**Motorised XYZ positioning system for laboratories**

**Who and why**
- Laboratories that scan a light probe, sensor or camera over a sample. Doing it by hand is slow and can't be repeated.
- We build to order, about 10 a year. Each customer brings their own probe and sample, so end positions must be adjustable on site.

**What it must do**
- Scan a field of 350 x 350 mm, with 450 mm of vertical travel.
- Leave at least 85 mm for probe and sample between tool holder and table at the lowest position.
- Carry 3 kg at the tool and 10 kg on the table.
- Move at 50 mm/s horizontally and 30 mm/s vertically.
- Smallest commanded step 5 µm or finer; return to a point within 0.02 mm.
- Tool moves no more than 0.05 mm against the table under a 10 N side push.

**Where it stands**
- Clean, dry laboratory, 15 to 30 °C, with long unattended scans.
- No more than 900 mm wide, 1050 mm deep and 1500 mm high, all included; 90 kg at most.
- Two people roll it to another room, where it must stand firm and level.

**Must fit**
- Probe shanks of 12 mm; customers' brackets with M5 screws on a 25 mm grid.
- Four-pole M8 tool plug, USB to a PC, 230 V mains through an IEC inlet, rated 240 W.

**Safety**
- EN 60204-1 and EN ISO 13850. A stop within reach at the machine and at the operator's place. The tool must not sink when power goes.

**Price**
- Sells for about EUR 15,000; materials and bought parts under EUR 6,000.

**Making it**
- General machine shop with mills, lathes, saws, welding and 3D printers. Local firms do sheet metal, castings, moulding, coating and circuit boards; motion and electrical parts come from catalogues.

The designer's answer:

**What moves, and what stands still**

The loads are small: 30 N at the tool and 100 N on the table. The hard demand is 0.05 mm under a 10 N side push, because the tool has to reach far down in front of whatever carries it.

A bridge travelling over a fixed table would keep the base short, but it would drag the tallest and heaviest part of the machine about. I estimate the table with its sample at 16 kg and a bridge with its axes at well over 30 kg. So the table runs front to back (Y) under a fixed bridge. The bridge carries a carriage running left to right (X), and that carries the vertical stage (Z). The price is depth: a 400 mm table with 400 mm of travel needs at least 800 mm. The base comes to 930 mm, within the 1050 allowed.

A granite base would be stiffer. At 690 x 930 x 100 mm it weighs about 186 kg, twice the whole allowance. A welded steel frame needs machining after welding. At ten a year, sawn 6063 T-slot profile of 40 mm wins: no tooling, and a slot wherever a customer wants something fixed. Four levelling castors roll the machine and then stand it on pads.

Profile isn't straight enough for rails. The Y rails therefore lie in seats milled into one 10 mm plate, and each X rail has its own milled plate on the bridge.

**Steps of 5 µm**

A toothed belt on a 24-tooth pulley of 3 mm pitch moves 72 mm a turn. With 200 steps a turn divided by eight, that is 45 µm, far too coarse. A screw of 10 mm lead gives 6.3 µm and just fails. A 12 x 5 ball screw gives 5/1600 = 3.1 µm, and 50 mm/s is then 600 rpm.

Servos with linear scales would report true position, but three sets would eat much of the parts budget. I take two-phase steppers without encoders, each homed on a sensor. Lifting 5.5 kg of slide and tool takes 54 N x 5 mm / (2π x 0.9), about 0.05 N m, a tenth of the Z motor's 0.5 N m. Y has the same torque. X gets a 56 mm motor of 1.0 N m, which is generous.

In line, the X motor would stick out some 50 mm past the frame's side, just where the cables turn the corner. So it is folded back under the stage, with a 1:1 belt in a case at the end. The same layout in a narrower size serves Y, where the 42 mm motor beside the screw passes under the table with 2.5 mm to spare. On Z, it would add only 43 mm above the drive end, but a broken belt would let the tool fall, since the brake is behind it. There, coupling, motor and brake stand in line with the screw and add 136 mm.

Each screw is held at the driven end by a matched pair of angular-contact bearings, and floats at the other end so that it can grow with heat.

**A tool on a long arm**

The tool holder hangs 277 mm below the lower ball block of the Z slide. With the blocks 98 mm apart, a 10 N push loads them with 28 and 38 N. Shorter blocks 48 mm apart, as on X and Y, would save about 65 mm of stage, but tilt from their give goes with the square of the spacing, so it would be at least four times as large. I keep 98 mm. If X runs the tool into something with its rated 400 N, the more heavily loaded block sees about 1.5 kN and 26 N m of roll, against static ratings of 9.1 kN and 73 N m. At X's 800 N peak the two shares add up to the whole rating, so a crash at full thrust can mark the blocks. The X driver's current must be set lower to prevent that.

The two X rails stand 500 mm apart in height, with the stage between them. They steady the carriage against the overhang.

**Three rails that must not fight**

X now has three parallel rails on separate beams: two outside, and one inside the stage. A rigid joint would turn every error between them into load on the blocks. Two 6061 links push the carriage instead, each with a blade 2 mm thick, 10 mm wide and about 67 mm long. An error of 0.2 mm fore and aft costs 12EIδ/L³, about 4 N a link. Up or down, across the 10 mm width, it costs about 90 N a link, still a small load for the stage's two ball blocks, rated 5.6 kN each. Along the axis each buckles only at 4π²EI/L², about 4 kN, against half of the 800 N peak. The upper rail is the master. The lower rail plate stays on two snug screws until the carriage has been run along it.

On Y all three rails share one milled plate, so two shims ground to the measured gap are enough.

**Making ten a year**

Profiles are sawn, drilled and tapped. Plates from 6 mm up, corner gussets, stage bodies, sliders and end blocks are milled from 6061; where they are anodised, threads and seats are masked. Panels, thinner plates and angles are laser-cut 5052 with at most one bend. The stage covers are folded from 1 mm stainless. Small acetal parts and the bearing spacers are turned or milled; sensor flags and shims are laser-cut stainless. Nothing needs a mould or die.

**Stopping, and not falling**

Each limit sensor trips 1 mm past the stroke, and a urethane ring waits at 6 mm. Braking from 50 mm/s at 0.5 m/s² takes 50²/(2 x 500) = 2.5 mm, so the ring is for faults. The sensors slide in a slotted bar, which lets the customer set the ends.

One stop button sits on the bridge, and a second in a pendant on a coiled lead. Either drops a two-channel safety relay, whose contacts separately cut drive power, let the spring-applied Z brake close and end the step pulses. The brake is in the motor and holds the screw through the jaw coupling, which sees only 0.05 N m, and whose jaws still meet if its star breaks up.

**Cables, assembly and service**

The Z motor rides on the carriage, so its cable, the Z sensors' and the tool's share the X chain. Only the tool cable goes on through the Z chain. The electrics sit inside the bridge. At the rear, everything with a lead is on a fixed panel, and the cover beside it comes off with nothing to unplug.

The base and side frames go together first, so that no later work is done from under the base. The stages are built aside and mounted as units: first Y, which then gets its table, and, once the bridge beams and their gussets are in, X and Z. The electrics and their wiring come last. Key holes in the cases reach the set screws of pulleys and coupling.

**Check against the brief**

- Field 350 x 350 mm: met. Strokes are 400 mm; over the table the tool covers 380 x 373 mm. A full-size sample must sit slightly forward of centre.
- Vertical travel 450 mm: met, 500. Room at the lowest position: met, 97 mm against 85.
- Payloads of 3 and 10 kg: met, with 30 N x 128/98 = 39 N on Z blocks rated 9.1 kN, 100 N on four Y blocks rated 16 kN each, and 0.05 of the Z motor's 0.5 N m.
- Speed: geared for 50 and 30 mm/s; torque at that speed to be tested.
- Step: met, 3.1 µm. Return within 0.02 mm: to be tested.
- Side push: missed. Without gussets I estimate 0.07 mm at working height and 0.11 mm at the top of Z; with them it is still to be measured. The slide gives part of it; the open posts and base give the rest. A diagonal across the front opening would block the table's way, so a gusset with legs of 110 mm sits in each upper corner, beside the table's path, and leaves 260 of the front posts' 370 mm free. The gussets stiffen only the frame, so the shares of slide and tool holder have to be worked out, and the part that gives most made stiffer if the sum stays above 0.05 mm.
- Size: met, about 800 x 930 x 1379 mm with pendant shelf and Z motor, of 900 x 1050 x 1500.
- Mass: estimated at 68 kg, perhaps 77 with all fittings; to be weighed.
- Rolling and levelling: met by the castors on load, 4 x 50 = 200 kg against about 90 with payloads; tipping on a door sill has to be worked out.
- Probe, grid, plugs and inlet: met, but two of the 21 grid places are taken by sunk M4 screws.
- End positions set on site: met, but the far X limit slides only about 11 mm inward, and the lower and upper Z limits 17 and 19 mm, before a screw of the bar is in the way. To go further, the bar must come off.
- Drift between 15 and 30 °C over a long scan: 0.02 mm is missed if the room runs through that range. With Z down, its steel screw grows 700 x 12e-6 x 15 = 0.13 mm less than the aluminium beside it. A temperature sensor and a correction must be added.
- Power: the supplies can deliver 24 V x (8.8 + 1.5) A, about 247 W, so their full load would exceed the rated 240 W; the machine's real mains draw is to be measured. If it is above 240 W, the drivers' current must be set lower, which costs thrust.
- EN 60204-1, EN ISO 13850 and holding Z: to be tested. Stops within reach: met at the machine; the buyer must say whether the pendant's 2 m of lead reaches the operator's place.
- Ten a year: met, with no tooling. Price: not costed; the parts must be priced against EUR 6,000.

There are three more weak spots, and all stay open. A lost step stays unseen until the next homing; the motors need encoders, unless the buyer agrees to homing between scans. Carriage and table pass close to the X and Y motors without guards, so hands must stay out while it runs. Fixed guards must keep fingers out of both gaps over the whole stroke; their shape has to be worked out. And the X and Y axes have no brake, so they need locks for rolling.

The model that follows has no guards, encoders or locks, nor a stiffer slide or tool holder yet. I won't release it before the guards are on, these points are settled and the side push is within 0.05 mm.

design.py (build123d, millimetres) builds the pieces and their assembly, and ends with product, the parts list, where each made piece names the folder of its shop programs. Its other words: bodies: what moves as one, the first standing still; joins: how the copies of a body hold; joints: a tree, each at 0 in the pose drawn; stops: copies that meet at the end of a range; couples: gears, screws, belts and cables; cables: drawn only; order: each copy with the way it comes from, and how far; show: about six seconds of the product at work; slings: cloth or cord fast to two bodies; carries: the load of its use; yearly: how many are made in a year; spec: the ratings, loads, sizes and flows of such a product; drives: what moves each axis; tools: tool points with their payload. Part 1 of 4:

FILE: design.py
"""XYZ cartesian stage system: a moving table (Y) under a fixed bridge that carries the X and Z stages."""
import math
from collections import defaultdict
from dataclasses import dataclass
from functools import cache

from build123d import *

# ---------------------------------------------------------------- sizes: profile, 40 series with 8 mm slots
CELL = 40
HALF = CELL / 2
SLOT_MOUTH, SLOT_LIP, SLOT_ROOM, SLOT_DEPTH = 8.2, 2.5, 20.4, 13.5
PROFILE_SKIN, PROFILE_WEB, PROFILE_R, CORE_D = 1.6, 1.2, 3, 6.8
POST_R = 20
KEY_D = 7  # the way of a key to a screw head that lies in a slot
CAP_T = 3

# ---------------------------------------------------------------- sizes: base
WIDTH, FRONT, REAR = 690, -620, 310
SPAN = WIDTH - 2 * CELL
RAIL_X = WIDTH / 2 - HALF
SIDE_RAIL_L = REAR - FRONT - 2 * CAP_T
CASTOR_H, CASTOR_PLATE, CASTOR_PLATE_T, CASTOR_BOLTS, CASTOR_STEM = 68, 80, 12, 58, (-4, -4)
FRAME_BOTTOM = CASTOR_H + CASTOR_PLATE_T
FRAME_TOP = FRAME_BOTTOM + CELL
DECK_T = 5
DECK_TOP = FRAME_TOP + DECK_T

# ---------------------------------------------------------------- sizes: bridge
BAY, OPENING = 150, 370
DEPTH = BAY + 2 * CELL
LOW_BEAM = FRAME_TOP + OPENING
LOW_BAY = LOW_BEAM + 2 * CELL
MID_BEAM = LOW_BAY + BAY
HIGH_BAY = MID_BEAM + 3 * CELL
TOP_BEAM = HIGH_BAY + BAY
ROOF = TOP_BEAM + 2 * CELL
POST_L = ROOF - FRAME_TOP
MID_Z = MID_BEAM + 1.5 * CELL
REAR_BAY, REAR_BOLT_PITCH = ROOF - LOW_BEAM - 2 * CELL, 160
REAR_SEAM = -125  # between the fixed socket panel and the cover, as seen from the rear
BRACKET_LEG, BRACKET_T, BRACKET_W, BRACKET_BOLT, BRACKET_BOSS = 35, 5, 36, 25, 11
PANEL_T, PANEL_GAP, SHEET_T, BEND_R, CORNER_R = 1.5, 0.5, 2, 2, 3
LID_BOLTS_X, FLOOR_BOLTS_X = 250, 180  # the floor panel's front screws stand clear of the gussets
GUSSET, GUSSET_W, GUSSET_T, GUSSET_WEB, GUSSET_R, GUSSET_BOLTS = 110, 30, 8, 8, 6, (35, 90)  # in the upper corners of the front opening
LABEL_W, LABEL_H, LABEL_T, LABEL_AT = 100, 60, 0.5, (-253, 937)

# ---------------------------------------------------------------- sizes: axes
X_STROKE, Y_STROKE, Z_STROKE = 400, 400, 500  # all that the rails allow; Z leaves 97 over the table for probe and sample
TRIP_PAST, OVERRUN = 1, 6  # past each end of the stroke: the limit trips, then the bumper meets; a stop from 50 mm/s takes 2.5
X_MAX, Y_MAX, Z_MAX = 200, 10, 1164  # each slider at the driven end of its stroke
X_AT, Y_AT, Z_AT = 182, -10, 1163
X_LINE = 770  # height of the X screw
PLATE_T, CARRIAGE_T, STAGE_PLATE_T, SHIM_T = 10, 12, 6, 1
SEAT_DEPTH, SEAT_PLAY = 1, 0.1  # milled seats of rails and blocks
EDGE = 0.5
SUB_W, SUB_L, SUB_Y, SUB_R = 370, 730, -195, 8
SUB_BOLT_X, SUB_BOLT_Y = 173, 340
SUB_TOP = DECK_TOP + PLATE_T
POCKET_X, POCKET_Y, POCKET_R, POCKET_DEPTH = (40, 130), (30, 310), 8.5, 5  # under the sub plate, over windows in the base plate
Y_RAIL_X, Y_RAIL_L, X_RAIL_L = 155, 700, 500
TABLE_W, TABLE_L, TABLE_R, TABLE_BLOCK_Y, TABLE_BOLT = 380, 400, 3, 95, 25
RISER_W, TABLE_RISER_L = 40, 64
RAIL_PLATE_L, RAIL_PLATE_BOLTS = 530, (-250, -85, 85, 250)
X_RAIL_Z = (TOP_BEAM - LOW_BEAM) / 2
CARRIAGE_W, CARRIAGE_L, CARRIAGE_BLOCK_X, CARRIAGE_BOLT_X = 100, 560, 21, 43
LINK_W, LINK_H, LINK_BLADE, LINK_PAD, LINK_TAPER, LINK_R, LINK_LIFT = 10, 11, 2, 8, 10, 8.5, 1  # between X slider and carriage
Z_PLATE_W, Z_PLATE_ABOVE, Z_PLATE_BELOW = 80, 60, 230
GRID, GRID_TOP, GRID_ROWS = 25, -60, 7
Z_PLATE_T, TAIL_AT, TAIL_SEAT = 15, GRID_TOP - 3 * GRID, 9.5  # two screws, sunk in line with the grid, hold the Z plate to the slider's lower end
TOOL_W, TOOL_H, TOOL_T, TOOL_R, TOOL_BELOW = 88, 195, 12, 4, 368
TOOL_SLOT, WINDOW_W, WINDOW, WINDOW_R = (151, 185), 44, (33, 133), 3.5
RIB_AT, RIB_H, RIB_ANGLE = 82, 22, 44
FOOT_W, FOOT_T, FOOT_REACH, FOOT_BOSS_H, PROBE_D = 30, 18, 60, 35, 12
STOP_D, STOP_H, STOP_GAP, STOP_GRIP = 12, 18, 7.5, 5  # higher than the rail, so that a block meets it
DOWEL_D, DOWEL_L, DOWEL_TIGHT, DOWEL_SLIP = 4, 10, 3.98, 4.03
DOWEL_SLOT, DOWEL_SLOT_DEPTH = 1.5, 6.5  # the second dowel of a stage lies in a slot, which takes up the error in pitch

# ---------------------------------------------------------------- sizes: drive train of a stage
SCREW_D, LEAD = 12, 5
NUT_D, NUT_L, FLANGE_D, FLANGE_FLATS, FLANGE_T, NUT_BOLTS = 24, 21, 40, 30, 10, 32  # nut SFS1205, flange to DIN 69051 form B
SCREW_WAY_D, SCREW_HOLE_D = 14, 13.5
SPIGOT_L, SPIGOT_PLAY, IDLE_END_T, DRIVE_END_T = 10, 0.05, 10, 20
SPIGOT_LIFT = 0.2  # a spigot is guided by its sides, and clears the floor of the channel by more than block and body stray (0.11)
BUMPER_D, BUMPER_SEAT_D, BUMPER_BORE, BUMPER_PROUD, BUMPER_SUNK = 22, 22.2, 16, 5, 2
FIXED_BORE, FIXED_RACE, FIXED_OD, FIXED_W, SHOULDER_D = 8, 12.5, 22, 7, 18  # bearing 708
FLOAT_BORE, FLOAT_RACE, FLOAT_OD, FLOAT_W, FLOAT_BALL = 6, 8.9, 15, 5, 2.8  # bearing 696
FLOAT_IN, FLOAT_DEPTH, FLOAT_ROOM_D, FLOAT_ROOM = 3, 10, 12, 15  # the bearing stands 2 off the floor of its seat
FLOAT_SEAT_D = FLOAT_OD + 0.02  # G7, so that the ring slides
PILOT = 2.5  # the outer bearing stands proud of the drive end, and centres the case of the belt or coupling
NIP = 0.5  # the case stands off the drive end by more than rings (0.24) and seats (0.1) stray, so that its screws always clamp the outer rings
SPACER_D, SPACER_L, LOCKNUT_FLATS, LOCKNUT_D, LOCKNUT_H = 12, 1, 14, 17, 6.5  # locknut RN8
BELT_PITCH, BELT_W, BELT_T, TEETH = 3, 6, 1.3, 24  # 3GT
PULLEY_D = TEETH * BELT_PITCH / math.pi - 0.76
PULLEY_FLANGE_D, PULLEY_HUB_D, PULLEY_FACE, PULLEY_L, PULLEY_AT, PULLEY_SET = 28, 16, 7.5, 16, 10, 12.25
JOURNAL_D, FLAT = 6, 0.5
CASE_H, CASE_FLOOR, CASE_BOLTS, CASE_ROOM, CASE_R, TENSION = 28, 6.5, 11, 15, 3, 1
BELT_CAP_H, BELT_CAP_ROOM = 15, 12
KEY_HOLE_D, STRIP_W, STRIP_BOLTS = 4, 11, (-20, 62, 79)  # on X a strip on the front of the case shuts the key holes
COUPLING_D, COUPLING_L, COUPLING_HUB, COUPLING_WAY, COUPLING_AT, COUPLING_SETS = 20, 30, 11, 7, 15, (5.5, 24.5)  # on Z, in place of a belt
TUBE_X, TUBE_Y, TUBE_H, TUBE_BORE, TUBE_BOLTS = 22, 29, 45, 38, (14, 25)  # the coupling's case; its upper screws pass beside the motor
FLOOR, FLOOR_LEDGE, BOSS_IN, BOSS_TOP, WALL, WALL_TOP, AXIS_Z, STAGE_H, WING = 5, 1, 17, 14, 4, 34, 30.5, 47.5, 12  # all stages, up from the foot
END_BOLT_Z, DATUM_PLAY = 9, 0.3  # rail and blocks are pushed against a shoulder on the -y side; the play is on the other
RAIL_GAP, WALL_GAP, COVER_ROOM = 0.5, 1, 1.5  # the slider runs clear of rail, walls and cover
COVER_T, COVER_R, COVER_LIP_H, COVER_BOLT, COVER_GAP = 1, 1, 6, 10, 0.5
BLOCK_SEAT_R, WAY_R, BLOCK_GRIP, OIL_D, OIL_Y = 3.2, 6.2, 12.5, 4, 10.5
BAR_T, BAR_H, BAR_LAND, NUT_GROOVE_W, NUT_GROOVE_DEPTH = 6, 14, 8, 5.7, 3.5
SQUARE_NUT, SQUARE_NUT_H = 5.5, 1.8  # DIN 562 M3
SENSOR_BOLTS, SENSOR_TAB, SENSOR_W, HOME = 15, 2.6, 13.4, 65
JUNCTION_AT, JUNCTION_L, JUNCTION_T, JUNCTION_BOLTS = -16, 24, 12, 14
DOG_L, DOG_T, DOG_BOLTS, DOG_Z = 20, 1, 12, 44
TRIP = DOG_L / 2 + TRIP_PAST
LEAD_D, LEAD_OFF, LEAD_DROP = 2.5, 8, 10  # the sensors' leads, from the body's side and under the bar

# ---------------------------------------------------------------- sizes: cable chains
TRAY_TOP, TRAY_W, TRAY_ENDS, TRAY_FLANGE, TRAY_BOLTS = 845, 56, (-300, 160), 33, (-270, -70, 130)
X_CHAIN_Y, X_CHAIN_FIXED, X_CHAIN_MOVING = -33, 155, 127
Z_CHAIN_X, Z_CHAIN_FIXED, Z_CHAIN_MOVING = 68, 915, 1196
SUPPORT_Z, SUPPORT_TAB_H, SUPPORT_X, SUPPORT_LIP, SUPPORT_T, SUPPORT_R = (905, 1200), 155, (36, 54, 87), 20, 3, 4
SUPPORT_BOLT_X, SUPPORT_BOLT_Z = 43, (920, 985, 1053)
X_BRACKET_ENDS, X_BRACKET_W, X_BRACKET_H, X_BRACKET_BOLTS, X_BRACKET_DROP = (-80, -10), 48, 28, (-40, -20), 18
Z_BRACKET_ENDS, Z_BRACKET_W, Z_BRACKET_BOLTS = (28, 58), 40, (36, 50)
TOOL_SOCKET_AT = -50
BUNDLE_R, TIE_MOUNTS, TIE_Z = 9.5, (60, 150), (350, 480)
CLIP_D, CLIP_OFF, SADDLE_OFF = 7, 5, 24
Z_LANES, Z_CLIPS = {"Z motor": 59, "Z sensors": 70}, (1030, 1120)  # on saddles behind the chain support
CONNECTOR_D, CONNECTOR_L, CONNECTOR_Z = 15, 44, 1232
Y_LANES, Y_CLIPS = {"Y motor": 240, "Y sensors": 262}, {"Y motor": (-60, 70, 200), "Y sensors": (100, 230)}  # across the base plate

# ---------------------------------------------------------------- sizes: electrics, as seen from the rear
CHASSIS_W, CHASSIS_H, CHASSIS_BOLT_X = 500, 390, 235
SUPPLY_AT, SUPPLY, SUPPLY_FOOT, SUPPLY_FOOT_T = (90, 135), (215, 115, 30), 12, 1.5
DRIVER_X, DRIVER_Y, DRIVER = (-180, -80, 20), -128, (75.5, 118, 34)
DIN_X, DIN_L = 40, 340
UNIT_X = {"Terminals": -70, "Safety relay": -15, "Control supply": 45, "Mains terminals": 100, "Contactor": 155}
UNITS = {"Terminals": (56, 60, 45), "Safety relay": (22.5, 99, 90), "Control supply": (35, 90, 58), "Mains terminals": (24, 60, 45), "Contactor": (45, 58, 70)}
BOARD_AT, BOARD_W, BOARD_H, BOARD_T, BOARD_INSET, STANDOFF_H = (-140, 135), 150, 100, 1.6, 5, 10
BOARD_PLUGS = {"supply": (61, 28), "fan": (61, 12), "switched": (61, -12), "brake": (61, -28), "tool": (44, -42),
               "Z driver": (18, -42), "Y driver": (-18, -42), "X driver": (-44, -42),
               "X sensors": (-60, 28), "Y sensors": (-60, 0), "Z sensors": (-60, -28), "USB": (17, 48)}
PANEL_EARTH_AT = {"inlet": (-160, -105), "plate": (-185, -105)}  # a stud for each wire
EARTH_AT = {"panel": (160, -130), "supply": (190, -130), "frame": (220, -130)}
FRAME_EARTH_AT, LUG_WIRE = (225, LOW_BAY - HALF - MID_Z), 18
SOCKETS = ("tool", "Z sensors", "Z motor", "X sensors", "X motor", "Y motor", "Y sensors")
SOCKET_X, SOCKET_MID, SOCKET_PITCH, SOCKET_D, USB_AT = -235, 70, 36, 16, (-170, 180)
INLET_AT, INLET, INLET_BOLTS = (-170, -175), (28, 60, 55), 37
FAN_AT, FAN, FAN_BOLTS = (-240, -150), (60, 25), 50
VENT_W, VENT_PITCH, VENT_L, VENT_AT, VENT_COUNT = 4, 8, 50, (40, 190), 20
BUTTON_D, STOP_AT, RESET_AT, PENDANT_SOCKET_AT = 22, (0, 20), (0, -35), (-42, -8)
PENDANT, PENDANT_H, PENDANT_GLAND, SHELF, SHELF_BOLTS = 68, 52, 18, 80, 50
COIL_R, COIL_PITCH, COIL_TURNS = 16, 7, 20  # the pendant's lead: 2 m of cable

# ---------------------------------------------------------------- sizes: screws, by thread
PITCH = {3: 0.5, 4: 0.7, 5: 0.8, 6: 1, 8: 1.25, 12: 1.75}
CLEAR = {3: 3.4, 4: 4.5, 5: 5.5, 6: 6.6, 8: 9}
CAP_HEAD = {3: (5.5, 2.5), 4: (7, 3), 5: (8.5, 4), 6: (10, 5), 8: (13, 6)}  # ISO 4762: head, key
BUTTON_HEAD = {3: (5.7, 2), 4: (7.6, 2.5), 5: (9.5, 3), 6: (10.5, 4), 8: (14, 5)}  # ISO 7380: head, key
COUNTERBORE = {3: 6, 4: 7.5, 5: 9.5, 6: 11, 8: 14}
NUTS, NYLON_H = {4: (7, 3.2)}, 1.8  # ISO 4032: flats, height
CLINCH = {3: (4.2, 6.3, 1.5), 4: (5.4, 7.9, 2), 6: (8.7, 11, 4)}  # shank, body, height

LOW = (Align.CENTER, Align.CENTER, Align.MIN)
HIGH = (Align.CENTER, Align.CENTER, Align.MAX)
WAYS = {"+X": (1, 0, 0), "-X": (-1, 0, 0), "+Y": (0, 1, 0), "-Y": (0, -1, 0), "+Z": (0, 0, 1), "-Z": (0, 0, -1)}


def grid(xs, ys):
    return [(x, y) for x in xs for y in ys]


def shifted(at, points):
    return [(at[0] + x, at[1] + y) for x, y in points]


def both(v):
    return (-v, v)


def row(pitch, count, middle=0):
    return [middle + pitch * (k - (count - 1) / 2) for k in range(count)]


@dataclass(frozen=True)
class Holes:
    """Like holes in one face: its outward normal, its place along that, and the holes' other two coordinates."""
    face: str
    level: float
    at: tuple
    d: float
    depth: float
    kind: str = "plain"  # or tapped, reamed, counterbored, countersunk
    blind: bool = False
    head: float = 0
    seat: float = 0

    @property
    def core(self):
        """The drill that goes before a tap or a reamer."""
        return {"tapped": round(self.d - PITCH.get(self.d, 0), 1), "reamed": round(self.d - 0.2, 1)}.get(self.kind, self.d)

    @property
    def drilled(self):
        return self.depth + (2.5 * PITCH[self.d] if self.kind == "tapped" else 1)

    def points(self, down=0):
        k, n = "XYZ".index(self.face[1]), Vector(WAYS[self.face])
        return [Vector(*p[:k], self.level, *p[k:]) - n * down for p in self.at]

    def spots(self, down=0, on=Location()):
        return [on * Location(Plane(p, z_dir=WAYS[self.face])) for p in self.points(down)]

    def seats(self, on):
        """Where the screws' heads bear, with the piece at on."""
        return self.spots(self.seat if self.kind == "counterbored" else 0, on)


def plain(face, level, at, d, depth):
    return Holes(face, level, tuple(at), d, depth)


def clear(face, level, at, m, depth):
    return Holes(face, level, tuple(at), CLEAR[m], depth)


def tapped(face, level, at, m, depth, blind=True):
    return Holes(face, level, tuple(at), m, depth, "tapped", blind)


def reamed(face, level, at, d=DOWEL_TIGHT, depth=DOWEL_L / 2 + 0.5, blind=True):
    return Holes(face, level, tuple(at), d, depth, "reamed", blind)


def counterbored(face, level, at, m, depth, seat=None):
    return Holes(face, level, tuple(at), CLEAR[m], depth, "counterbored", False, COUNTERBORE[m], seat or m + 0.5)


def countersunk(face, level, at, m, depth):
    return Holes(face, level, tuple(at), CLEAR[m], depth, "countersunk", False, 2.24 * m)


def drill(holes):
    """Cuts a table of holes into the part that is being built."""
    for h in holes.values():
        with Locations(*h.spots()):
            if h.kind == "counterbored":
                CounterBoreHole(h.d / 2, h.head / 2, h.seat, h.depth)
            elif h.kind == "countersunk":
                CounterSinkHole(h.d / 2, h.head / 2, h.depth, 90)
            else:
                Hole(h.d / 2, h.depth)
            if h.kind == "reamed":
                Cone(h.d / 2, h.d / 2 + 0.3, 0.3, align=HIGH, mode=Mode.SUBTRACT)
            if h.blind:
                Hole(h.core / 2, h.drilled)
        if h.blind:
            with Locations(*h.spots(h.drilled)):
                Cone(0, h.core / 2, 0.3 * h.core, align=HIGH, mode=Mode.SUBTRACT)


def block(xs, ys, zs, mode=Mode.ADD):
    """A box between two values on each axis, in the part that is being built."""
    with Locations((sum(xs) / 2, sum(ys) / 2, sum(zs) / 2)):
        Box(abs(xs[1] - xs[0]), abs(ys[1] - ys[0]), abs(zs[1] - zs[0]), mode=mode)


def rod(d, start, end, axis="Z", at=(0, 0), mode=Mode.ADD):
    """A cylinder along an axis, in the part that is being built."""
    k = "XYZ".index(axis)
    with Locations(Plane((*at[:k], (start + end) / 2, *at[k:]), z_dir=WAYS["+" + axis])):
        Cylinder(d / 2, abs(end - start), mode=mode)


def lead_in(d, face, level, at=(0, 0)):
    """The chamfer at a bore's mouth."""
    with Locations(*plain(face, level, [at], d, 0).spots()):
        Cone(d / 2, d / 2 + EDGE, EDGE, align=HIGH, mode=Mode.SUBTRACT)


def slab(xs, ys, r=0):
    """A rectangle between two values on each axis, with corners of radius r."""
    with BuildSketch() as s:
        with Locations((sum(xs) / 2, sum(ys) / 2)):
            Rectangle(abs(xs[1] - xs[0]), abs(ys[1] - ys[0]))
        if r:
            fillet(s.vertices(), r)
    return s.sketch


def figure(points, r=0):
    with BuildSketch() as s:
        turning = sum(a[0] * b[1] - b[0] * a[1] for a, b in zip(points, [*points[1:], points[0]]))
        Polygon(*(points if turning > 0 else points[::-1]), align=None)
        if r:
            fillet(s.vertices(), r)
    return s.sketch


def mirrored(half):
    """A closed outline from its right half."""
    return [*half, *[(-x, y) for x, y in reversed(half) if x]]


def slots(spans, width, turn=0):
    """Round-ended slots, each from (length between centres, middle)."""
    with BuildSketch() as s:
        for length, middle in spans:
            with Locations(middle):
                SlotCenterToCenter(length, width, rotation=turn)
    return s.sketch


def turned(profile):
    """A solid of revolution about z, from (radius, z) points."""
    with BuildPart() as p:
        revolve(Plane.XZ * figure(profile), Axis.Z)
    return p.part


def break_edges(part):
    """Chamfers the rim of a plate's upper face."""
    chamfer(part.faces().sort_by(Axis.Z)[-1].outer_wire().edges(), EDGE)


# ================================================================ guides, motors and the two sizes of stage
@dataclass(frozen=True)
class Guide:
    """A profile rail and its ball block, to catalogue sizes."""
    name: str
    rail_w: float
    rail_h: float
    pitch: float
    rail_m: int
    rail_seat: float
    block_w: float
    block_l: float
    height: float
    under: float
    bolts_along: tuple
    bolts_across: float
    block_m: int
    block_depth: float
    grams: float
    grams_a_mm: float

    def bolts(self, middles):
        return grid([c + u for c in middles for u in self.bolts_along], both(self.bolts_across / 2))

    def holes(self, length, middle=0):
        return row(self.pitch, int((length - 12) // self.pitch) + 1, middle)


MGN15 = Guide("MGN15C", 15, 10, 40, 3, 4.5, 32, 42.1, 16, 4, both(10), 25, 3, 4, 59, 1.06)
MGN15_LONG = Guide("MGN15H", 15, 10, 40, 3, 4.5, 32, 58.8, 16, 4, both(12.5), 25, 3, 4, 92, 1.06)  # static 9.1 kN, and 73 N m in roll
EG15 = Guide("EGH15CA", 15, 12.5, 60, 4, 5.3, 34, 56.8, 24, 4.5, both(13), 26, 4, 6, 150, 1.25)
EG15_SHORT = Guide("EGH15SA", 15, 12.5, 60, 4, 5.3, 34, 40.1, 24, 4.5, (0,), 26, 4, 6, 90, 1.25)


@dataclass(frozen=True)
class Motor:
    frame: float
    length: float
    bolts: float
    m: int
    depth: float
    screw: str
    pilot: float
    shaft: float
    shaft_l: float  # from the flange, to NEMA ICS 16
    rotor: float


NEMA17 = Motor(42, 48, 31, 3, 4.5, "M3x10", 22, 5, 24, 25)
NEMA23 = Motor(56.4, 56, 47.14, 4, 7, "M4x8", 38.1, 6.35, 20.6, 37)
BRAKE_L, BELL_L = 32, 18


BLOCK_TOP, SPIGOT_TOP, BAR_Z = FLOOR + MGN15.height, STAGE_H - COVER_T, WALL_TOP - WALL_GAP - BAR_H / 2
BELLY_Z, WING_Z = FLOOR + MGN15.rail_h + RAIL_GAP, WALL_TOP + WALL_GAP
GROOVE_Z, GROOVE_W, DECK_Z = STAGE_H - COVER_LIP_H - COVER_ROOM, COVER_T + 2 * COVER_ROOM, SPIGOT_TOP - COVER_ROOM


@dataclass(frozen=True)
class Size:
    """The width of a stage, and its belt drive: x runs along it toward the driven end, y across, z up from its foot."""
    name: str
    half: float
    cover_half: float
    end_bolt: float
    mount_y: float
    side: int  # where the sensors are
    motor: Motor
    belt: float
    case_half: float
    case_back: float
    case_beyond: float
    lid_bolts: tuple
    sunk: float = 0  # the motor's seat is let into the case, so that a short shaft reaches past the pulley's set screws

    trunk_half = property(lambda s: s.half - WALL - WALL_GAP)
    wing_in = property(lambda s: s.cover_half + COVER_ROOM)
    wing_half = property(lambda s: s.half + WING)
    centres = property(lambda s: (s.belt - TEETH * BELT_PITCH) / 2)


NARROW = Size("Narrow", half=26, cover_half=19, end_bolt=21, mount_y=21, side=-1, motor=NEMA17, belt=195,
              case_half=21, case_back=19, case_beyond=26, lid_bolts=(*grid([-12], both(18)), *grid([84.5], both(14))))
WIDE = Size("Wide", half=32, cover_half=28, end_bolt=25, mount_y=22.5, side=1, motor=NEMA23, belt=264,
            case_half=30, case_back=25, case_beyond=35, lid_bolts=tuple(grid((-15, 55, 128), both(22))), sunk=4)


@dataclass(frozen=True)
class Slider:
    """What runs in a stage; its sizes along x count from the origin of what it drives."""
    name: str
    guide: Guide
    top: float
    ahead: float
    behind: float
    blocks: tuple
    seat_along: tuple
    seat_across: float


X_SLIDER = Slider("Wide slider", MGN15, top=50, ahead=42, behind=75, blocks=(-28, 20), seat_along=(-69, -58), seat_across=35)
Y_SLIDER = Slider("Narrow slider", MGN15, top=53, ahead=67, behind=50, blocks=(-3, 45), seat_along=both(22.5), seat_across=25)
Z_SLIDER = Slider("Long slider", MGN15_LONG, top=51, ahead=38, behind=146, blocks=(-90.5, 7.5), seat_along=(-32.5, -22.5, 22.5, 32.5), seat_across=25)


@dataclass(frozen=True)
class Stage:
    """One axis. Its origin is the foot of the body's driven end."""
    name: str
    size: Size
    carrier: Slider
    stroke: float
    back: float  # how far the slider stands from the driven end of its stroke
    mounts: tuple
    dowels: tuple
    bar_bolts: tuple
    fold: tuple  # the way from the screw to the motor; on Z, whose motor is in line, to the carriage

    length = property(lambda s: s.stroke + s.carrier.ahead + s.carrier.behind + FLANGE_T + 2 * (SPIGOT_L + BUMPER_PROUD + OVERRUN))
    end = property(lambda s: -SPIGOT_L - BUMPER_PROUD - OVERRUN - s.carrier.ahead)
    slider = property(lambda s: s.end - s.back)
    rail = property(lambda s: s.length - 2 * SPIGOT_L - 4)
    rail_bolts = property(lambda s: s.carrier.guide.holes(s.rail, -s.length / 2))
    sensors = property(lambda s: (s.end + TRIP, s.end + TRIP - HOME, s.end - s.stroke - TRIP))
    mount_bolts = property(lambda s: grid(s.mounts, both(s.size.mount_y)))
    mount_dowels = property(lambda s: grid(s.dowels, [s.size.mount_y]))


SHORT_BAR_BOLTS, LONG_BAR_BOLTS = (-545, -445, -345, -245, -170), (-710, -635, -535, -435, -360, -285, -185, -85)
X_STAGE = Stage("X", WIDE, X_SLIDER, X_STROKE, X_MAX - X_AT, (-25, -190, -355, -520), (-110, -440), SHORT_BAR_BOLTS, (0, -1, 0))
Y_STAGE = Stage("Y", NARROW, Y_SLIDER, Y_STROKE, Y_MAX - Y_AT, (-40, -200, -360, -520), (-120, -440), SHORT_BAR_BOLTS, (0, 1, 0))
Z_STAGE = Stage("Z", NARROW, Z_SLIDER, Z_STROKE, Z_MAX - Z_AT, (-180, -350, -520, -690), (-265, -605), LONG_BAR_BOLTS, (0, 0, -1))

X_ZERO, Y_ZERO, Z_ZERO = X_MAX - X_STAGE.end, Y_MAX - Y_STAGE.end, Z_MAX - Z_STAGE.end
TABLE_Z = SUB_TOP + Y_SLIDER.top + SHIM_T
CARRIAGE_BACK = -STAGE_PLATE_T - X_SLIDER.top - LINK_H
CARRIAGE_FRONT = CARRIAGE_BACK - CARRIAGE_T
Z_PLATE_BACK = CARRIAGE_FRONT - Z_SLIDER.top
TABLE_RISER_H = TABLE_Z - (SUB_TOP + EG15.height - 2 * SEAT_DEPTH)
CARRIAGE_RISER_H = -CARRIAGE_BACK - (PLATE_T + EG15.height - 2 * SEAT_DEPTH)
CROSS_Y = (FRONT + CAP_T + HALF, SUB_Y, SUB_Y + SUB_BOLT_Y, REAR - CAP_T - HALF)


@dataclass(frozen=True)
class Chain:
    """A cable chain: its fixed end at the origin, both runs along +x, the moving one above."""
    width: float
    height: float
    pitch: float
    radius: float
    links: int
    moving: float
    cheek: float

    loop = property(lambda s: (s.links * s.pitch - math.pi * s.radius + s.moving) / 2)
    bolts = property(lambda s: (s.pitch / 4, 3 * s.pitch / 4))


X_CHAIN = Chain(38, 19, 25, 35, 24, X_CHAIN_FIXED - X_CHAIN_MOVING, 4)
Z_CHAIN = Chain(23, 15, 20, 21, 30, Z_CHAIN_MOVING - Z_CHAIN_FIXED, 3.5)
X_CHAIN_SHELF = TRAY_TOP + 2 * X_CHAIN.radius
Z_CHAIN_SHELF = CARRIAGE_FRONT - SUPPORT_T - 2 * Z_CHAIN.radius


# ================================================================ the frame's profiles, along z
def slot_outline():
    """A T-slot in the +y face of one cell."""
    floor, room = HALF - SLOT_DEPTH, SLOT_ROOM / 2
    return mirrored([(floor - PROFILE_WEB, floor), (room, room + PROFILE_WEB), (room, HALF - SLOT_LIP),
                     (SLOT_MOUTH / 2, HALF - SLOT_LIP), (SLOT_MOUTH / 2, HALF + 1)])


VOID_IN, VOID_OUT, CORE_HALF = SLOT_ROOM / 2 + PROFILE_SKIN, HALF - PROFILE_SKIN, HALF - SLOT_DEPTH


@cache
def profile_section(cells):
    cores = row(CELL, cells)
    with BuildSketch() as s:
        RectangleRounded(CELL, cells * CELL, PROFILE_R)
        with Locations(*[(0, y) for y in cores]):
            Circle(CORE_D / 2, mode=Mode.SUBTRACT)
        slots = [(y, turn) for y in cores for turn in (90, 270)] + [(cores[-1], 0), (cores[0], 180)]
        with Locations(*[Location((0, y), turn) for y, turn in slots]):
            add(figure(slot_outline()), mode=Mode.SUBTRACT)
        corner = (VOID_IN + VOID_OUT) / 2
        with Locations(*grid(both(corner), both(cores[-1] + corner))):
            RectangleRounded(VOID_OUT - VOID_IN, VOID_OUT - VOID_IN, 1.4, mode=Mode.SUBTRACT)
        quarter = [(CORE_HALF - PROFILE_WEB, SLOT_DEPTH), (VOID_IN - PROFILE_WEB, HALF - VOID_IN), (VOID_OUT, HALF - VOID_IN)]
        for y in row(CELL, cells - 1):
            with Locations((0, y)):
                add(figure(mirrored(quarter + [(a, -b) for a, b in reversed(quarter)])), mode=Mode.SUBTRACT)
    return s.sketch


@cache
def post_section():
    """Slots in the +x and +y faces; the other two are closed and meet in a large radius."""
    with BuildSketch() as room:
        add(figure([(CORE_HALF - PROFILE_WEB, -CORE_HALF), (VOID_IN - PROFILE_WEB, -VOID_IN), (VOID_OUT, -VOID_IN),
                    (VOID_OUT, -VOID_OUT), (-VOID_OUT + PROFILE_WEB, -VOID_OUT), (-CORE_HALF + PROFILE_WEB, -CORE_HALF)]))
        with BuildSketch(mode=Mode.INTERSECT) as inside:
            Rectangle(2 * VOID_OUT, 2 * VOID_OUT)
            fillet(inside.vertices().sort_by(Axis((0, 0, 0), (1, 1, 0)))[0], POST_R - PROFILE_SKIN)
        mirror(about=Plane((0, 0, 0), z_dir=(1, -1, 0)))
    with BuildSketch() as s:
        Rectangle(CELL, CELL)
        corners = s.vertices().sort_by(Axis((0, 0, 0), (1, 1, 0)))
        fillet(corners[1:], PROFILE_R)
        fillet(s.vertices().sort_by(Axis((0, 0, 0), (1, 1, 0)))[0], POST_R)
        Circle(CORE_D / 2, mode=Mode.SUBTRACT)
        with Locations(Location((0, 0), 0), Location((0, 0), 270)):
            add(figure(slot_outline()), mode=Mode.SUBTRACT)
        add(slab((VOID_IN, VOID_OUT), (VOID_IN, VOID_OUT), 1.4), mode=Mode.SUBTRACT)
        add(room.sketch, mode=Mode.SUBTRACT)
    return s.sketch


def profile(section, length, holes=None):
    with BuildPart() as p:
        extrude(section, length, dir=(0, 0, 1))
        drill(holes or {})
    return p.part


def along_rail(ys):
    return [(0, y - FRONT - CAP_T) for y in ys]


SIDE_RAIL_HOLES = {
    "key": plain("+X", HALF, along_rail(CROSS_Y), KEY_D, CELL),
    "posts": counterbored("+Y", HALF, along_rail((HALF, DEPTH - HALF)), 8, CELL, SLOT_DEPTH + 0.5),
    "tie": plain("+Y", HALF, along_rail(row(80, 2, DEPTH / 2)), KEY_D, CELL)}
CROSS_MEMBER_HOLES = {"start": tapped("-Z", 0, [(0, 0)], 8, 22), "end": tapped("+Z", SPAN, [(0, 0)], 8, 22)}
POST_HOLES = {"foot": tapped("-Z", 0, [(0, 0)], 8, 23)}


def make_side_rail():
    return profile(profile_section(1), SIDE_RAIL_L, SIDE_RAIL_HOLES)


def make_cross_member():
    return profile(profile_section(1), SPAN, CROSS_MEMBER_HOLES)


def make_rear_beam():
    return profile(profile_section(1), SPAN)


def make_post():
    return profile(post_section(), POST_L, POST_HOLES)


def make_front_beam():
    return profile(profile_section(2), SPAN)


def make_middle_beam():
    return profile(profile_section(3), SPAN)


def make_side_tie():
    return profile(profile_section(2), BAY)


def make_middle_tie():
    return profile(profile_section(3), BAY)


# ================================================================ milled plates, lying on z = 0
def plate(outline, thickness, holes, seats=(), dowel_slot=None, pockets=None):
    """seats: shallow grooves in the upper face, whose shoulder lines up a rail; pockets lie in the underside."""
    with BuildPart() as p:
        extrude(outline, thickness, dir=(0, 0, 1))
        break_edges(p)
        for seat in seats:
            extrude(Plane.XY.offset(thickness) * seat, SEAT_DEPTH, dir=(0, 0, -1), mode=Mode.SUBTRACT)
        if dowel_slot:
            extrude(Plane.XY.offset(thickness) * dowel_slot, DOWEL_SLOT_DEPTH, dir=(0, 0, -1), mode=Mode.SUBTRACT)
        if pockets:
            extrude(pockets, POCKET_DEPTH, dir=(0, 0, 1), mode=Mode.SUBTRACT)
        drill(holes)
    return p.part


def dowel_slot(at, turn=0):
    return slots([(DOWEL_SLOT, at)], DOWEL_SLIP, turn)


def under_sub_plate(spans):
    """Fields between its cross members, over each of spans in x."""
    with BuildSketch() as s:
        for xs, side in grid(spans, both(1)):
            add(slab(xs, [side * y for y in POCKET_Y], POCKET_R))
    return s.sketch


def rail_bolts(length):
    return EG15.holes(length)


def stop_bolts(length):
    return both(length / 2 + STOP_GAP)


RAIL_SEAT = (EG15.rail_w + SEAT_PLAY) / 2
SEAT_Z = PLATE_T - SEAT_DEPTH

CASTOR_PLATE_OUTLINE = slab(both(CASTOR_PLATE / 2), both(CASTOR_PLATE / 2), 6)
CASTOR_PLATE_HOLES = {
    "frame": counterbored("+Z", CASTOR_PLATE_T, grid(both(CASTOR_BOLTS / 2), both(CASTOR_BOLTS / 2))[1:], 6, CASTOR_PLATE_T),
    "stem": tapped("+Z", CASTOR_PLATE_T, [CASTOR_STEM], 12, CASTOR_PLATE_T, False)}


def make_castor_plate():
    return plate(CASTOR_PLATE_OUTLINE, CASTOR_PLATE_T, CASTOR_PLATE_HOLES)


def under_y_stage(points):
    return [(-w, Y_ZERO + u - SUB_Y) for u, w in points]


SUB_PLATE_OUTLINE = slab(both(SUB_W / 2), both(SUB_L / 2), SUB_R)
SUB_PLATE_SEATS = [slab((x - RAIL_SEAT, x + RAIL_SEAT), both(SUB_L / 2 + 1)) for x in both(Y_RAIL_X)]
SUB_PLATE_HOLES = {
    "front": counterbored("+Z", PLATE_T, grid(row(SUB_BOLT_X, 3), [-SUB_BOLT_Y]), 6, PLATE_T),
    "frame": counterbored("+Z", PLATE_T, grid(both(SUB_BOLT_X), (0, SUB_BOLT_Y)), 6, PLATE_T),
    "rails": tapped("+Z", SEAT_Z, grid(both(Y_RAIL_X), rail_bolts(Y_RAIL_L)), 4, SEAT_Z, False),
    "stops": tapped("+Z", SEAT_Z, grid(both(Y_RAIL_X), stop_bolts(Y_RAIL_L)), 4, SEAT_Z, False),
    "dowels": reamed("+Z", PLATE_T, under_y_stage(Y_STAGE.mount_dowels)[:1], DOWEL_SLIP, PLATE_T, False),
    "stage": counterbored("-Z", 0, under_y_stage(Y_STAGE.mount_bolts), 4, PLATE_T)}
SUB_PLATE_SLOT = dowel_slot(under_y_stage(Y_STAGE.mount_dowels)[1], 90)
SUB_PLATE_POCKETS = under_sub_plate([[side * x for x in POCKET_X] for side in both(1)])


def make_sub_plate():
    return plate(SUB_PLATE_OUTLINE, PLATE_T, SUB_PLATE_HOLES, SUB_PLATE_SEATS, SUB_PLATE_SLOT, SUB_PLATE_POCKETS)


TABLE_RISERS = grid(both(Y_RAIL_X), both(TABLE_BLOCK_Y))
TABLE_OUTLINE = slab(both(TABLE_W / 2), both(TABLE_L / 2), TABLE_R)
TABLE_HOLES = {
    "risers": counterbored("+Z", PLATE_T, [(x, y + v) for x, y in TABLE_RISERS for v in both(TABLE_BOLT)], 5, PLATE_T),
    "slider": counterbored("+Z", PLATE_T, grid(both(Y_SLIDER.seat_across), Y_SLIDER.seat_along), 4, PLATE_T),
    "dowels": reamed("-Z", 0, TABLE_RISERS[:2], DOWEL_SLIP)}  # over the left rail only, so that the right one cannot bind


def make_table():
    return plate(TABLE_OUTLINE, PLATE_T, TABLE_HOLES)


def riser(length, height, holes):
    """Sits astride ball blocks, in a shallow groove."""
    with BuildPart() as p:
        Box(length, RISER_W, height, align=LOW)
        break_edges(p)
        Box(length, EG15.block_w + SEAT_PLAY, SEAT_DEPTH, align=LOW, mode=Mode.SUBTRACT)
        drill(holes)
    return p.part


RISER_GRIP = SEAT_DEPTH + 11.5
TABLE_RISER_HOLES = {
    "block": counterbored("+Z", TABLE_RISER_H, EG15.bolts([0]), 4, TABLE_RISER_H, TABLE_RISER_H - RISER_GRIP),
    "table": tapped("+Z", TABLE_RISER_H, grid(both(TABLE_BOLT), [0]), 5, 14),
    "dowel": reamed("+Z", TABLE_RISER_H, [(0, 0)])}
CARRIAGE_RISER_BOLTS, CARRIAGE_RISER_DOWELS = grid(both(CARRIAGE_BOLT_X), both(11)), grid(both(12), [0])
CARRIAGE_RISER_HOLES = {
    "block": counterbored("+Z", CARRIAGE_RISER_H, EG15_SHORT.bolts(both(CARRIAGE_BLOCK_X)), 4, CARRIAGE_RISER_H, CARRIAGE_RISER_H - RISER_GRIP),
    "carriage": tapped("+Z", CARRIAGE_RISER_H, CARRIAGE_RISER_BOLTS, 5, 12),
    "dowels": reamed("+Z", CARRIAGE_RISER_H, CARRIAGE_RISER_DOWELS)}


def make_table_riser():
    return riser(TABLE_RISER_L, TABLE_RISER_H, TABLE_RISER_HOLES)


def make_carriage_riser():
    return riser(CARRIAGE_W, CARRIAGE_RISER_H, CARRIAGE_RISER_HOLES)


RAIL_PLATE_OUTLINE = slab(both(RAIL_PLATE_L / 2), both(CELL), 2)
RAIL_PLATE_SEATS = [slab(both(RAIL_PLATE_L / 2 + 1), both(RAIL_SEAT))]
RAIL_PLATE_HOLES = {
    "beam": counterbored("+Z", PLATE_T, grid(RAIL_PLATE_BOLTS, both(HALF)), 6, PLATE_T),
    "rail": tapped("+Z", SEAT_Z, grid(rail_bolts(X_RAIL_L), [0]), 4, SEAT_Z, False),
    "stops": tapped("+Z", SEAT_Z, grid(stop_bolts(X_RAIL_L), [0]), 4, SEAT_Z, False)}


def make_rail_plate():
    return plate(RAIL_PLATE_OUTLINE, PLATE_T, RAIL_PLATE_HOLES, RAIL_PLATE_SEATS)


STAGE_PLATE_OUTLINE = slab((-X_STAGE.length, 0), (-42, WIDE.half), 2)
STAGE_PLATE_HOLES = {
    "beam": countersunk("+Z", STAGE_PLATE_T, grid(row(205, 3, -X_STAGE.length / 2), (MID_Z - CELL - X_LINE, MID_Z - X_LINE)), 6, STAGE_PLATE_T),
    "stage": tapped("+Z", STAGE_PLATE_T, X_STAGE.mount_bolts, 4, STAGE_PLATE_T, False),
    "dowels": reamed("+Z", STAGE_PLATE_T, X_STAGE.mount_dowels[:1], DOWEL_SLIP, STAGE_PLATE_T, False)}
STAGE_PLATE_SLOT = dowel_slot(X_STAGE.mount_dowels[1])


def make_stage_plate():
    return plate(STAGE_PLATE_OUTLINE, STAGE_PLATE_T, STAGE_PLATE_HOLES, dowel_slot=STAGE_PLATE_SLOT)


def under_z_stage(points):
    return [(-w, Z_ZERO + u - MID_Z) for u, w in points]


def at_both_rails(points):
    return [(x, y + z) for z in both(X_RAIL_Z) for x, y in points]


CARRIAGE_OUTLINE = slab(both(CARRIAGE_W / 2), both(CARRIAGE_L / 2), 2)
CARRIAGE_HOLES = {
    "risers": counterbored("+Z", CARRIAGE_T, at_both_rails(CARRIAGE_RISER_BOLTS), 5, CARRIAGE_T),
    "links": counterbored("+Z", CARRIAGE_T, grid([CARRIAGE_BOLT_X], row(2 * X_SLIDER.seat_across, 2, X_LINE - MID_Z)), 5, CARRIAGE_T),
    "support": tapped("+Z", CARRIAGE_T, grid([SUPPORT_BOLT_X], [z - MID_Z for z in SUPPORT_BOLT_Z]), 4, CARRIAGE_T, False),
    "bracket": tapped("+Z", CARRIAGE_T, grid(X_BRACKET_BOLTS, [X_CHAIN_SHELF - X_BRACKET_DROP - MID_Z]), 4, CARRIAGE_T, False),
    "dowels": reamed("+Z", CARRIAGE_T, under_z_stage(Z_STAGE.mount_dowels)[:1] + at_both_rails(CARRIAGE_RISER_DOWELS)[2:], DOWEL_SLIP, CARRIAGE_T, False),
    "stage": counterbored("-Z", 0, under_z_stage(Z_STAGE.mount_bolts), 4, CARRIAGE_T, 6.5)}
CARRIAGE_SLOT = dowel_slot(under_z_stage(Z_STAGE.mount_dowels)[1], 90)


def make_carriage_plate():
    return plate(CARRIAGE_OUTLINE, CARRIAGE_T, CARRIAGE_HOLES, dowel_slot=CARRIAGE_SLOT)


LINK_UNDER, LINK_OVER = row(LINK_BLADE, 2, LINK_H / 2)
LINK_HOLES = {"slider": clear("+Y", LINK_OVER, grid(X_SLIDER.seat_along, [LINK_W / 2]), 4, LINK_OVER),
              "carriage": tapped("+Y", LINK_H, [(CARRIAGE_BOLT_X, LINK_W / 2)], 5, LINK_H - LINK_LIFT, False)}


def link_outline():
    """From the side: a pad on the slider's wing, the blade, and a pad under the carriage plate."""
    heel, toe = -X_SLIDER.behind, sum(X_SLIDER.seat_along) + X_SLIDER.behind
    start, end = row(2 * LINK_PAD, 2, CARRIAGE_BOLT_X)
    roots = [(toe + LINK_TAPER, LINK_UNDER), (start - LINK_TAPER, LINK_UNDER), (start - LINK_TAPER, LINK_OVER)]
    with BuildSketch() as s:
        add(figure([(heel, 0), (toe, 0), *roots[:2], (start, LINK_LIFT), (end, LINK_LIFT), (end, LINK_H), (start, LINK_H), roots[2], (heel, LINK_OVER)]))
        fillet([s.vertices().sort_by_distance((*root, 0))[0] for root in roots], LINK_R)
    return s.sketch


def make_drive_link():
    """Two of these push the carriage. Their blades give across the axis, so the stage's rail and the outer rails do not fight:
    0.2 of run-out asks up to 180 N of them, and each buckles at 4 kN."""
    with BuildPart() as p:
        extrude(link_outline(), LINK_W, dir=(0, 0, 1))
        drill(LINK_HOLES)
    return p.part


GRID_Y = [GRID_TOP - GRID * k for k in range(GRID_ROWS)]
TAIL_BOLTS = grid(both(Z_SLIDER.seat_across), [TAIL_AT])
Z_PLATE_OUTLINE = slab(both(Z_PLATE_W / 2), (-Z_PLATE_BELOW, Z_PLATE_ABOVE), 1)
Z_PLATE_HOLES = {
    "slider": counterbored("+Z", Z_PLATE_T, grid(both(Z_SLIDER.seat_across), Z_SLIDER.seat_along), 4, Z_PLATE_T),
    "tail": counterbored("+Z", Z_PLATE_T, TAIL_BOLTS, 4, Z_PLATE_T, TAIL_SEAT),
    "grid": tapped("+Z", Z_PLATE_T, [p for p in grid(row(GRID, 3), GRID_Y) if p not in TAIL_BOLTS], 5, Z_PLATE_T, False),
    "dowels": reamed("-Z", 0, grid(both(Z_SLIDER.seat_across), [0]), DOWEL_SLIP),
    "edge": tapped("+X", Z_PLATE_W / 2, grid((*Z_BRACKET_BOLTS, *row(12, 2, TOOL_SOCKET_AT)), [Z_PLATE_T / 2]), 3, 7)}


def make_z_plate():
    return plate(Z_PLATE_OUTLINE, Z_PLATE_T, Z_PLATE_HOLES)


def tool_windows():
    """One window, parted by a slanting rib."""
    x, rise = WINDOW_W / 2, WINDOW_W / 2 * math.tan(math.radians(RIB_ANGLE))
    return [figure([(-x, end), (x, end), (x, rib + rise), (-x, rib - rise)], WINDOW_R)
            for end, rib in zip(WINDOW, row(RIB_H, 2, RIB_AT))]


def tool_slots(width):
    with BuildSketch() as s:
        with Locations(*grid(both(GRID), [sum(TOOL_SLOT) / 2])):
            SlotCenterToCenter(TOOL_SLOT[1] - TOOL_SLOT[0], width, rotation=90)
    return s.sketch


TOOL_SLOT_SEAT = 5
FOOT_BOLTS = grid(both(9), [FOOT_T / 2])
TOOL_OUTLINE = slab(both(TOOL_W / 2), (0, TOOL_H), TOOL_R)
TOOL_HOLES = {"dowel": reamed("+Z", TOOL_T, [(0, FOOT_T / 2)], DOWEL_SLIP),
              "foot": counterbored("-Z", 0, FOOT_BOLTS, 4, TOOL_T)}


def make_tool_bracket():
    with BuildPart() as p:
        extrude(TOOL_OUTLINE, TOOL_T)
        break_edges(p)
        for opening in (*tool_windows(), tool_slots(CLEAR[5])):
            extrude(opening, TOOL_T, dir=(0, 0, 1), mode=Mode.SUBTRACT)
        extrude(Plane.XY.offset(TOOL_T) * tool_slots(COUNTERBORE[5]), -TOOL_SLOT_SEAT, mode=Mode.SUBTRACT)
        drill(TOOL_HOLES)
    return p.part


def foot_boss():
    with BuildSketch() as s:
        Circle(FOOT_W / 2)
    return s.sketch


def foot_outline():
    with BuildSketch() as s:
        add(foot_boss())
        Rectangle(FOOT_W, FOOT_REACH, align=(Align.CENTER, Align.MIN))
    return s.sketch


FOOT_HOLES = {"probe": reamed("+Z", FOOT_BOSS_H, [(0, 0)], PROBE_D, FOOT_BOSS_H, False),
              "bracket": tapped("+Y", FOOT_REACH, FOOT_BOLTS, 4, 11),
              "dowel": reamed("+Y", FOOT_REACH, [(0, FOOT_T / 2)]),
              "clamp": tapped("-X", -FOOT_W / 2, [(0, FOOT_T / 2)], 4, FOOT_W / 2, False)}


def make_tool_foot():
    with BuildPart() as p:
        extrude(foot_outline(), FOOT_T)
        extrude(foot_boss(), FOOT_BOSS_H)
        break_edges(p)
        drill(FOOT_HOLES)
    return p.part


GUSSET_OUTLINE = figure([(0, 0), (GUSSET, 0), (GUSSET, GUSSET_T), (GUSSET_T, GUSSET), (0, GUSSET)])
GUSSET_POCKET = slab((GUSSET_T, 2 * GUSSET), (GUSSET_T, 2 * GUSSET), GUSSET_R)
GUSSET_HOLES = {"first leg": clear("+Y", GUSSET_T, grid(GUSSET_BOLTS, [GUSSET_W / 2]), 6, GUSSET_T),
                "second leg": clear("+X", GUSSET_T, grid(GUSSET_BOLTS, [GUSSET_W / 2]), 6, GUSSET_T)}


def make_corner_gusset():
    """Two like legs and a web along one side, so that the screws are reached from the open side."""
    with BuildPart() as p:
        extrude(GUSSET_OUTLINE, GUSSET_W, dir=(0, 0, 1))
        extrude(Plane.XY.offset(GUSSET_WEB) * GUSSET_POCKET, GUSSET_W, dir=(0, 0, 1), mode=Mode.SUBTRACT)
        drill(GUSSET_HOLES)
    return p.part


STOP_HOLES = {"screw": counterbored("+Z", STOP_H, [(0, 0)], 4, STOP_H, STOP_H - STOP_GRIP)}


def make_rail_stop():
    with BuildPart() as p:
        Cylinder(STOP_D / 2, STOP_H, align=LOW)
        break_edges(p)
        drill(STOP_HOLES)
    return p.part


# ================================================================ the stages' own pieces
def on_datum(width):
    """Across a seat whose -y shoulder is the datum."""
    return -width / 2, width / 2 + DATUM_PLAY


def body_steps(stage):
    """The channel from the top down: each step's name, its sides, and its floor."""
    return [("channel", both(stage.size.half - WALL), BOSS_TOP), ("way of the blocks", both(BOSS_IN), FLOOR + FLOOR_LEDGE),
            ("rail seat", on_datum(stage.carrier.guide.rail_w), FLOOR)]


def body_outline(stage):
    return slab((-stage.length, 0), both(stage.size.half))


JUNCTION_SCREWS = row(JUNCTION_BOLTS, 2, JUNCTION_AT)


def body_holes(stage):
    s, ends = stage.size, grid(both(stage.size.end_bolt), [END_BOLT_Z])
    return {"rail": tapped("-Z", 0, grid(stage.rail_bolts, [0]), 3, FLOOR, False),
            "mount": (counterbored("+Z", BOSS_TOP, stage.mount_bolts, 4, BOSS_TOP, 7.5) if s is WIDE
                      else tapped("-Z", 0, stage.mount_bolts, 4, 8)),
            "dowels": reamed("-Z", 0, stage.mount_dowels),
            "bar": tapped("+Y" if s.side > 0 else "-Y", s.side * s.half, grid((*stage.bar_bolts, *JUNCTION_SCREWS), [BAR_Z]), 3, WALL, False),
            "drive end": tapped("+X", 0, ends, 4, 12),
            "idle end": tapped("-X", -stage.length, ends, 4, 12)}


def stage_body(stage):
    with BuildPart() as p:
        extrude(body_outline(stage), WALL_TOP, dir=(0, 0, 1))
        for _, sides, floor in body_steps(stage):
            block((-stage.length, 0), sides, (floor, WALL_TOP), Mode.SUBTRACT)
        drill(body_holes(stage))
    return p.part

def make_x_body():
    return stage_body(X_STAGE)


def make_y_body():
    return stage_body(Y_STAGE)


def make_z_body():
    return stage_body(Z_STAGE)


def cover_section(s):
    """Sheet with both edges folded down."""
    with BuildSketch() as section:
        add(slab(both(s.cover_half), (0, STAGE_H), COVER_R + COVER_T))
        add(slab(both(s.cover_half - COVER_T), (COVER_T, SPIGOT_TOP), COVER_R), mode=Mode.SUBTRACT)
        add(slab(both(s.cover_half), (STAGE_H - COVER_LIP_H, STAGE_H)), mode=Mode.INTERSECT)
    return section.sketch


def cover_holes(stage):
    return {"ends": clear("+Z", STAGE_H, grid((SPIGOT_L / 2 - stage.length, -SPIGOT_L / 2), both(COVER_BOLT)), 3, COVER_T)}


def stage_cover(stage):
    with BuildPart() as p:
        extrude(Plane.YZ.offset(-COVER_GAP) * cover_section(stage.size), stage.length - 2 * COVER_GAP, dir=(-1, 0, 0))
        drill(cover_holes(stage))
    return p.part


def make_x_cover():
    return stage_cover(X_STAGE)


def make_y_cover():
    return stage_cover(Y_STAGE)


def make_z_cover():
    return stage_cover(Z_STAGE)


BAR_END = 2


def bar_holes(stage):
    return {"body": clear("+Z", BAR_T, grid(stage.bar_bolts, [0]), 3, BAR_T),
            "junction": clear("+Z", BAR_T, grid(JUNCTION_SCREWS, [0]), 3, BAR_T)}


def bar_slots(stage, width):
    """One between each two of the bar's screws."""
    bolts = (*stage.bar_bolts, JUNCTION_SCREWS[0])
    return slots([(b - a - 2 * BAR_LAND, ((a + b) / 2, 0)) for a, b in zip(bolts, bolts[1:])], width)


def sensor_bar(stage):
    """The sensors slide in its slots to set limits and home; their square nuts lie captive in grooves behind."""
    with BuildPart() as p:
        block((BAR_END - stage.length, -BAR_END), both(BAR_H / 2), (0, BAR_T))
        extrude(bar_slots(stage, NUT_GROOVE_W), NUT_GROOVE_DEPTH, mode=Mode.SUBTRACT)
        extrude(bar_slots(stage, CLEAR[3]), BAR_T, mode=Mode.SUBTRACT)
        drill(bar_holes(stage))
    return p.part


def make_x_sensor_bar():
    return sensor_bar(X_STAGE)


def make_y_sensor_bar():
    return sensor_bar(Y_STAGE)


def make_z_sensor_bar():
    return sensor_bar(Z_STAGE)


NUT_SEAT, NUT_BORE_L, NUT_PLAY = NUT_L + 1.5, NUT_L + 0.3, 0.03
NUT_SCREWS = [(NUT_BOLTS / 2 * math.cos(math.radians(a)), NUT_BOLTS / 2 * math.sin(math.radians(a))) for a in (-45, 0, 45, 135, 180, 225)]


def slider_holes(stage):
    s, c, deep = stage.size, stage.carrier, DECK_Z - BLOCK_TOP
    holes = {"load": tapped("+Z", c.top, grid(c.seat_along, both(c.seat_across)), 4, c.top - WING_Z - 5),
             "blocks": counterbored("+Z", DECK_Z, c.guide.bolts(c.blocks), 3, deep, deep - BLOCK_GRIP),
             "oil": plain("+Z", DECK_Z, [(sum(c.blocks) / 2, OIL_Y)], OIL_D, deep),  # to the oil holes in the ends of both blocks
             "nut": tapped("-X", -c.behind, [(y, AXIS_Z + z) for y, z in NUT_SCREWS], 4, 8),
             "dog": tapped("+Y" if s.side > 0 else "-Y", s.side * s.wing_half, grid(both(DOG_BOLTS / 2), [DOG_Z]), 3, 6.5)}
    if c is Z_SLIDER:
        holes["dowels"] = reamed("+Z", c.top, grid([0], both(c.seat_across)))
        holes["tail"] = tapped("+Z", c.top, grid([TAIL_AT], both(c.seat_across)), 4, holes["load"].depth)
    return holes


def slider_grooves(stage):
    """In the underside, from the nut's seat out through the front: the seat of the blocks, and the way of the screw."""
    c = stage.carrier
    along = (NUT_SEAT - c.behind, c.ahead + SCREW_WAY_D)
    return slab(along, on_datum(c.guide.block_w), BLOCK_SEAT_R), slab(along, both(SCREW_WAY_D / 2), WAY_R)


def slider(stage):
    """Carries the nut behind its two blocks; its wings reach round the cover."""
    s, c, deck_half = stage.size, stage.carrier, stage.size.wing_in - GROOVE_W
    section = figure(mirrored([(s.trunk_half, BELLY_Z), (s.trunk_half, WING_Z), (s.wing_half, WING_Z), (s.wing_half, c.top),
                               (s.wing_in, c.top), (s.wing_in, GROOVE_Z), (deck_half, GROOVE_Z), (deck_half, DECK_Z)]))
    with BuildPart() as p:
        extrude(Plane.YZ.offset(-c.behind) * section, c.behind + c.ahead, dir=(1, 0, 0))
        for groove, height in zip(slider_grooves(stage), (BLOCK_TOP, AXIS_Z + SCREW_WAY_D / 2)):
            extrude(groove, height, dir=(0, 0, 1), mode=Mode.SUBTRACT)
        rod(SCREW_HOLE_D, -c.behind, NUT_SEAT + WAY_R - c.behind, "X", (0, AXIS_Z), Mode.SUBTRACT)
        rod(NUT_D + NUT_PLAY, -c.behind, NUT_BORE_L - c.behind, "X", (0, AXIS_Z), Mode.SUBTRACT)
        lead_in(NUT_D + NUT_PLAY, "-X", -c.behind, (0, AXIS_Z))
        drill(slider_holes(stage))
    return p.part


def make_narrow_slider():
    return slider(Y_STAGE)


def make_wide_slider():
    return slider(X_STAGE)


def make_long_slider():
    return slider(Z_STAGE)


def end_outline(s):
    return slab(both(s.half), (0, STAGE_H), 1)


SPIGOT_OUTLINE = slab(both(BOSS_IN - SPIGOT_PLAY), (FLOOR + FLOOR_LEDGE + SPIGOT_LIFT, SPIGOT_TOP), 1)


def end_holes(s, driven):
    t = DRIVE_END_T if driven else IDLE_END_T
    holes = {"body": counterbored("-Z", -t, grid(both(s.end_bolt), [END_BOLT_Z]), 4, t),
             "cover": tapped("+Y", SPIGOT_TOP, grid(both(COVER_BOLT), [SPIGOT_L / 2]), 3, 6)}
    if driven:
        holes["case"] = tapped("-Z", -t, grid(both(CASE_BOLTS), row(2 * CASE_BOLTS, 2, AXIS_Z)), 3, 8)
    return holes


def end_block(s, driven):
    """Closes one end of a body. It bears on z = 0, and its spigot points along +z into the channel."""
    t, centre = DRIVE_END_T if driven else IDLE_END_T, (0, AXIS_Z)
    with BuildPart() as p:
        extrude(SPIGOT_OUTLINE, SPIGOT_L)
        break_edges(p)
        extrude(end_outline(s), -t)
        rod(BUMPER_SEAT_D, SPIGOT_L - BUMPER_SUNK, SPIGOT_L, at=centre, mode=Mode.SUBTRACT)
        lead_in(BUMPER_SEAT_D, "+Z", SPIGOT_L, centre)
        if driven:
            rod(SHOULDER_D, -t, SPIGOT_L, at=centre, mode=Mode.SUBTRACT)
            rod(FIXED_OD, -t, 2 * FIXED_W - PILOT - t, at=centre, mode=Mode.SUBTRACT)
            lead_in(FIXED_OD, "-Z", -t, centre)
        else:
            rod(FLOAT_SEAT_D, SPIGOT_L - FLOAT_DEPTH, SPIGOT_L, at=centre, mode=Mode.SUBTRACT)
            rod(FLOAT_ROOM_D, SPIGOT_L - FLOAT_ROOM, SPIGOT_L, at=centre, mode=Mode.SUBTRACT)
            lead_in(FLOAT_SEAT_D, "+Z", SPIGOT_L - BUMPER_SUNK, centre)
        drill(end_holes(s, driven))
    return p.part


def make_narrow_idle_end():
    return end_block(NARROW, False)


def make_wide_idle_end():
    return end_block(WIDE, False)


def make_narrow_drive_end():
    return end_block(NARROW, True)


def make_wide_drive_end():
    return end_block(WIDE, True)


def case_outline(s):
    return slab((-s.case_back, s.centres + s.case_beyond), both(s.case_half), 2)
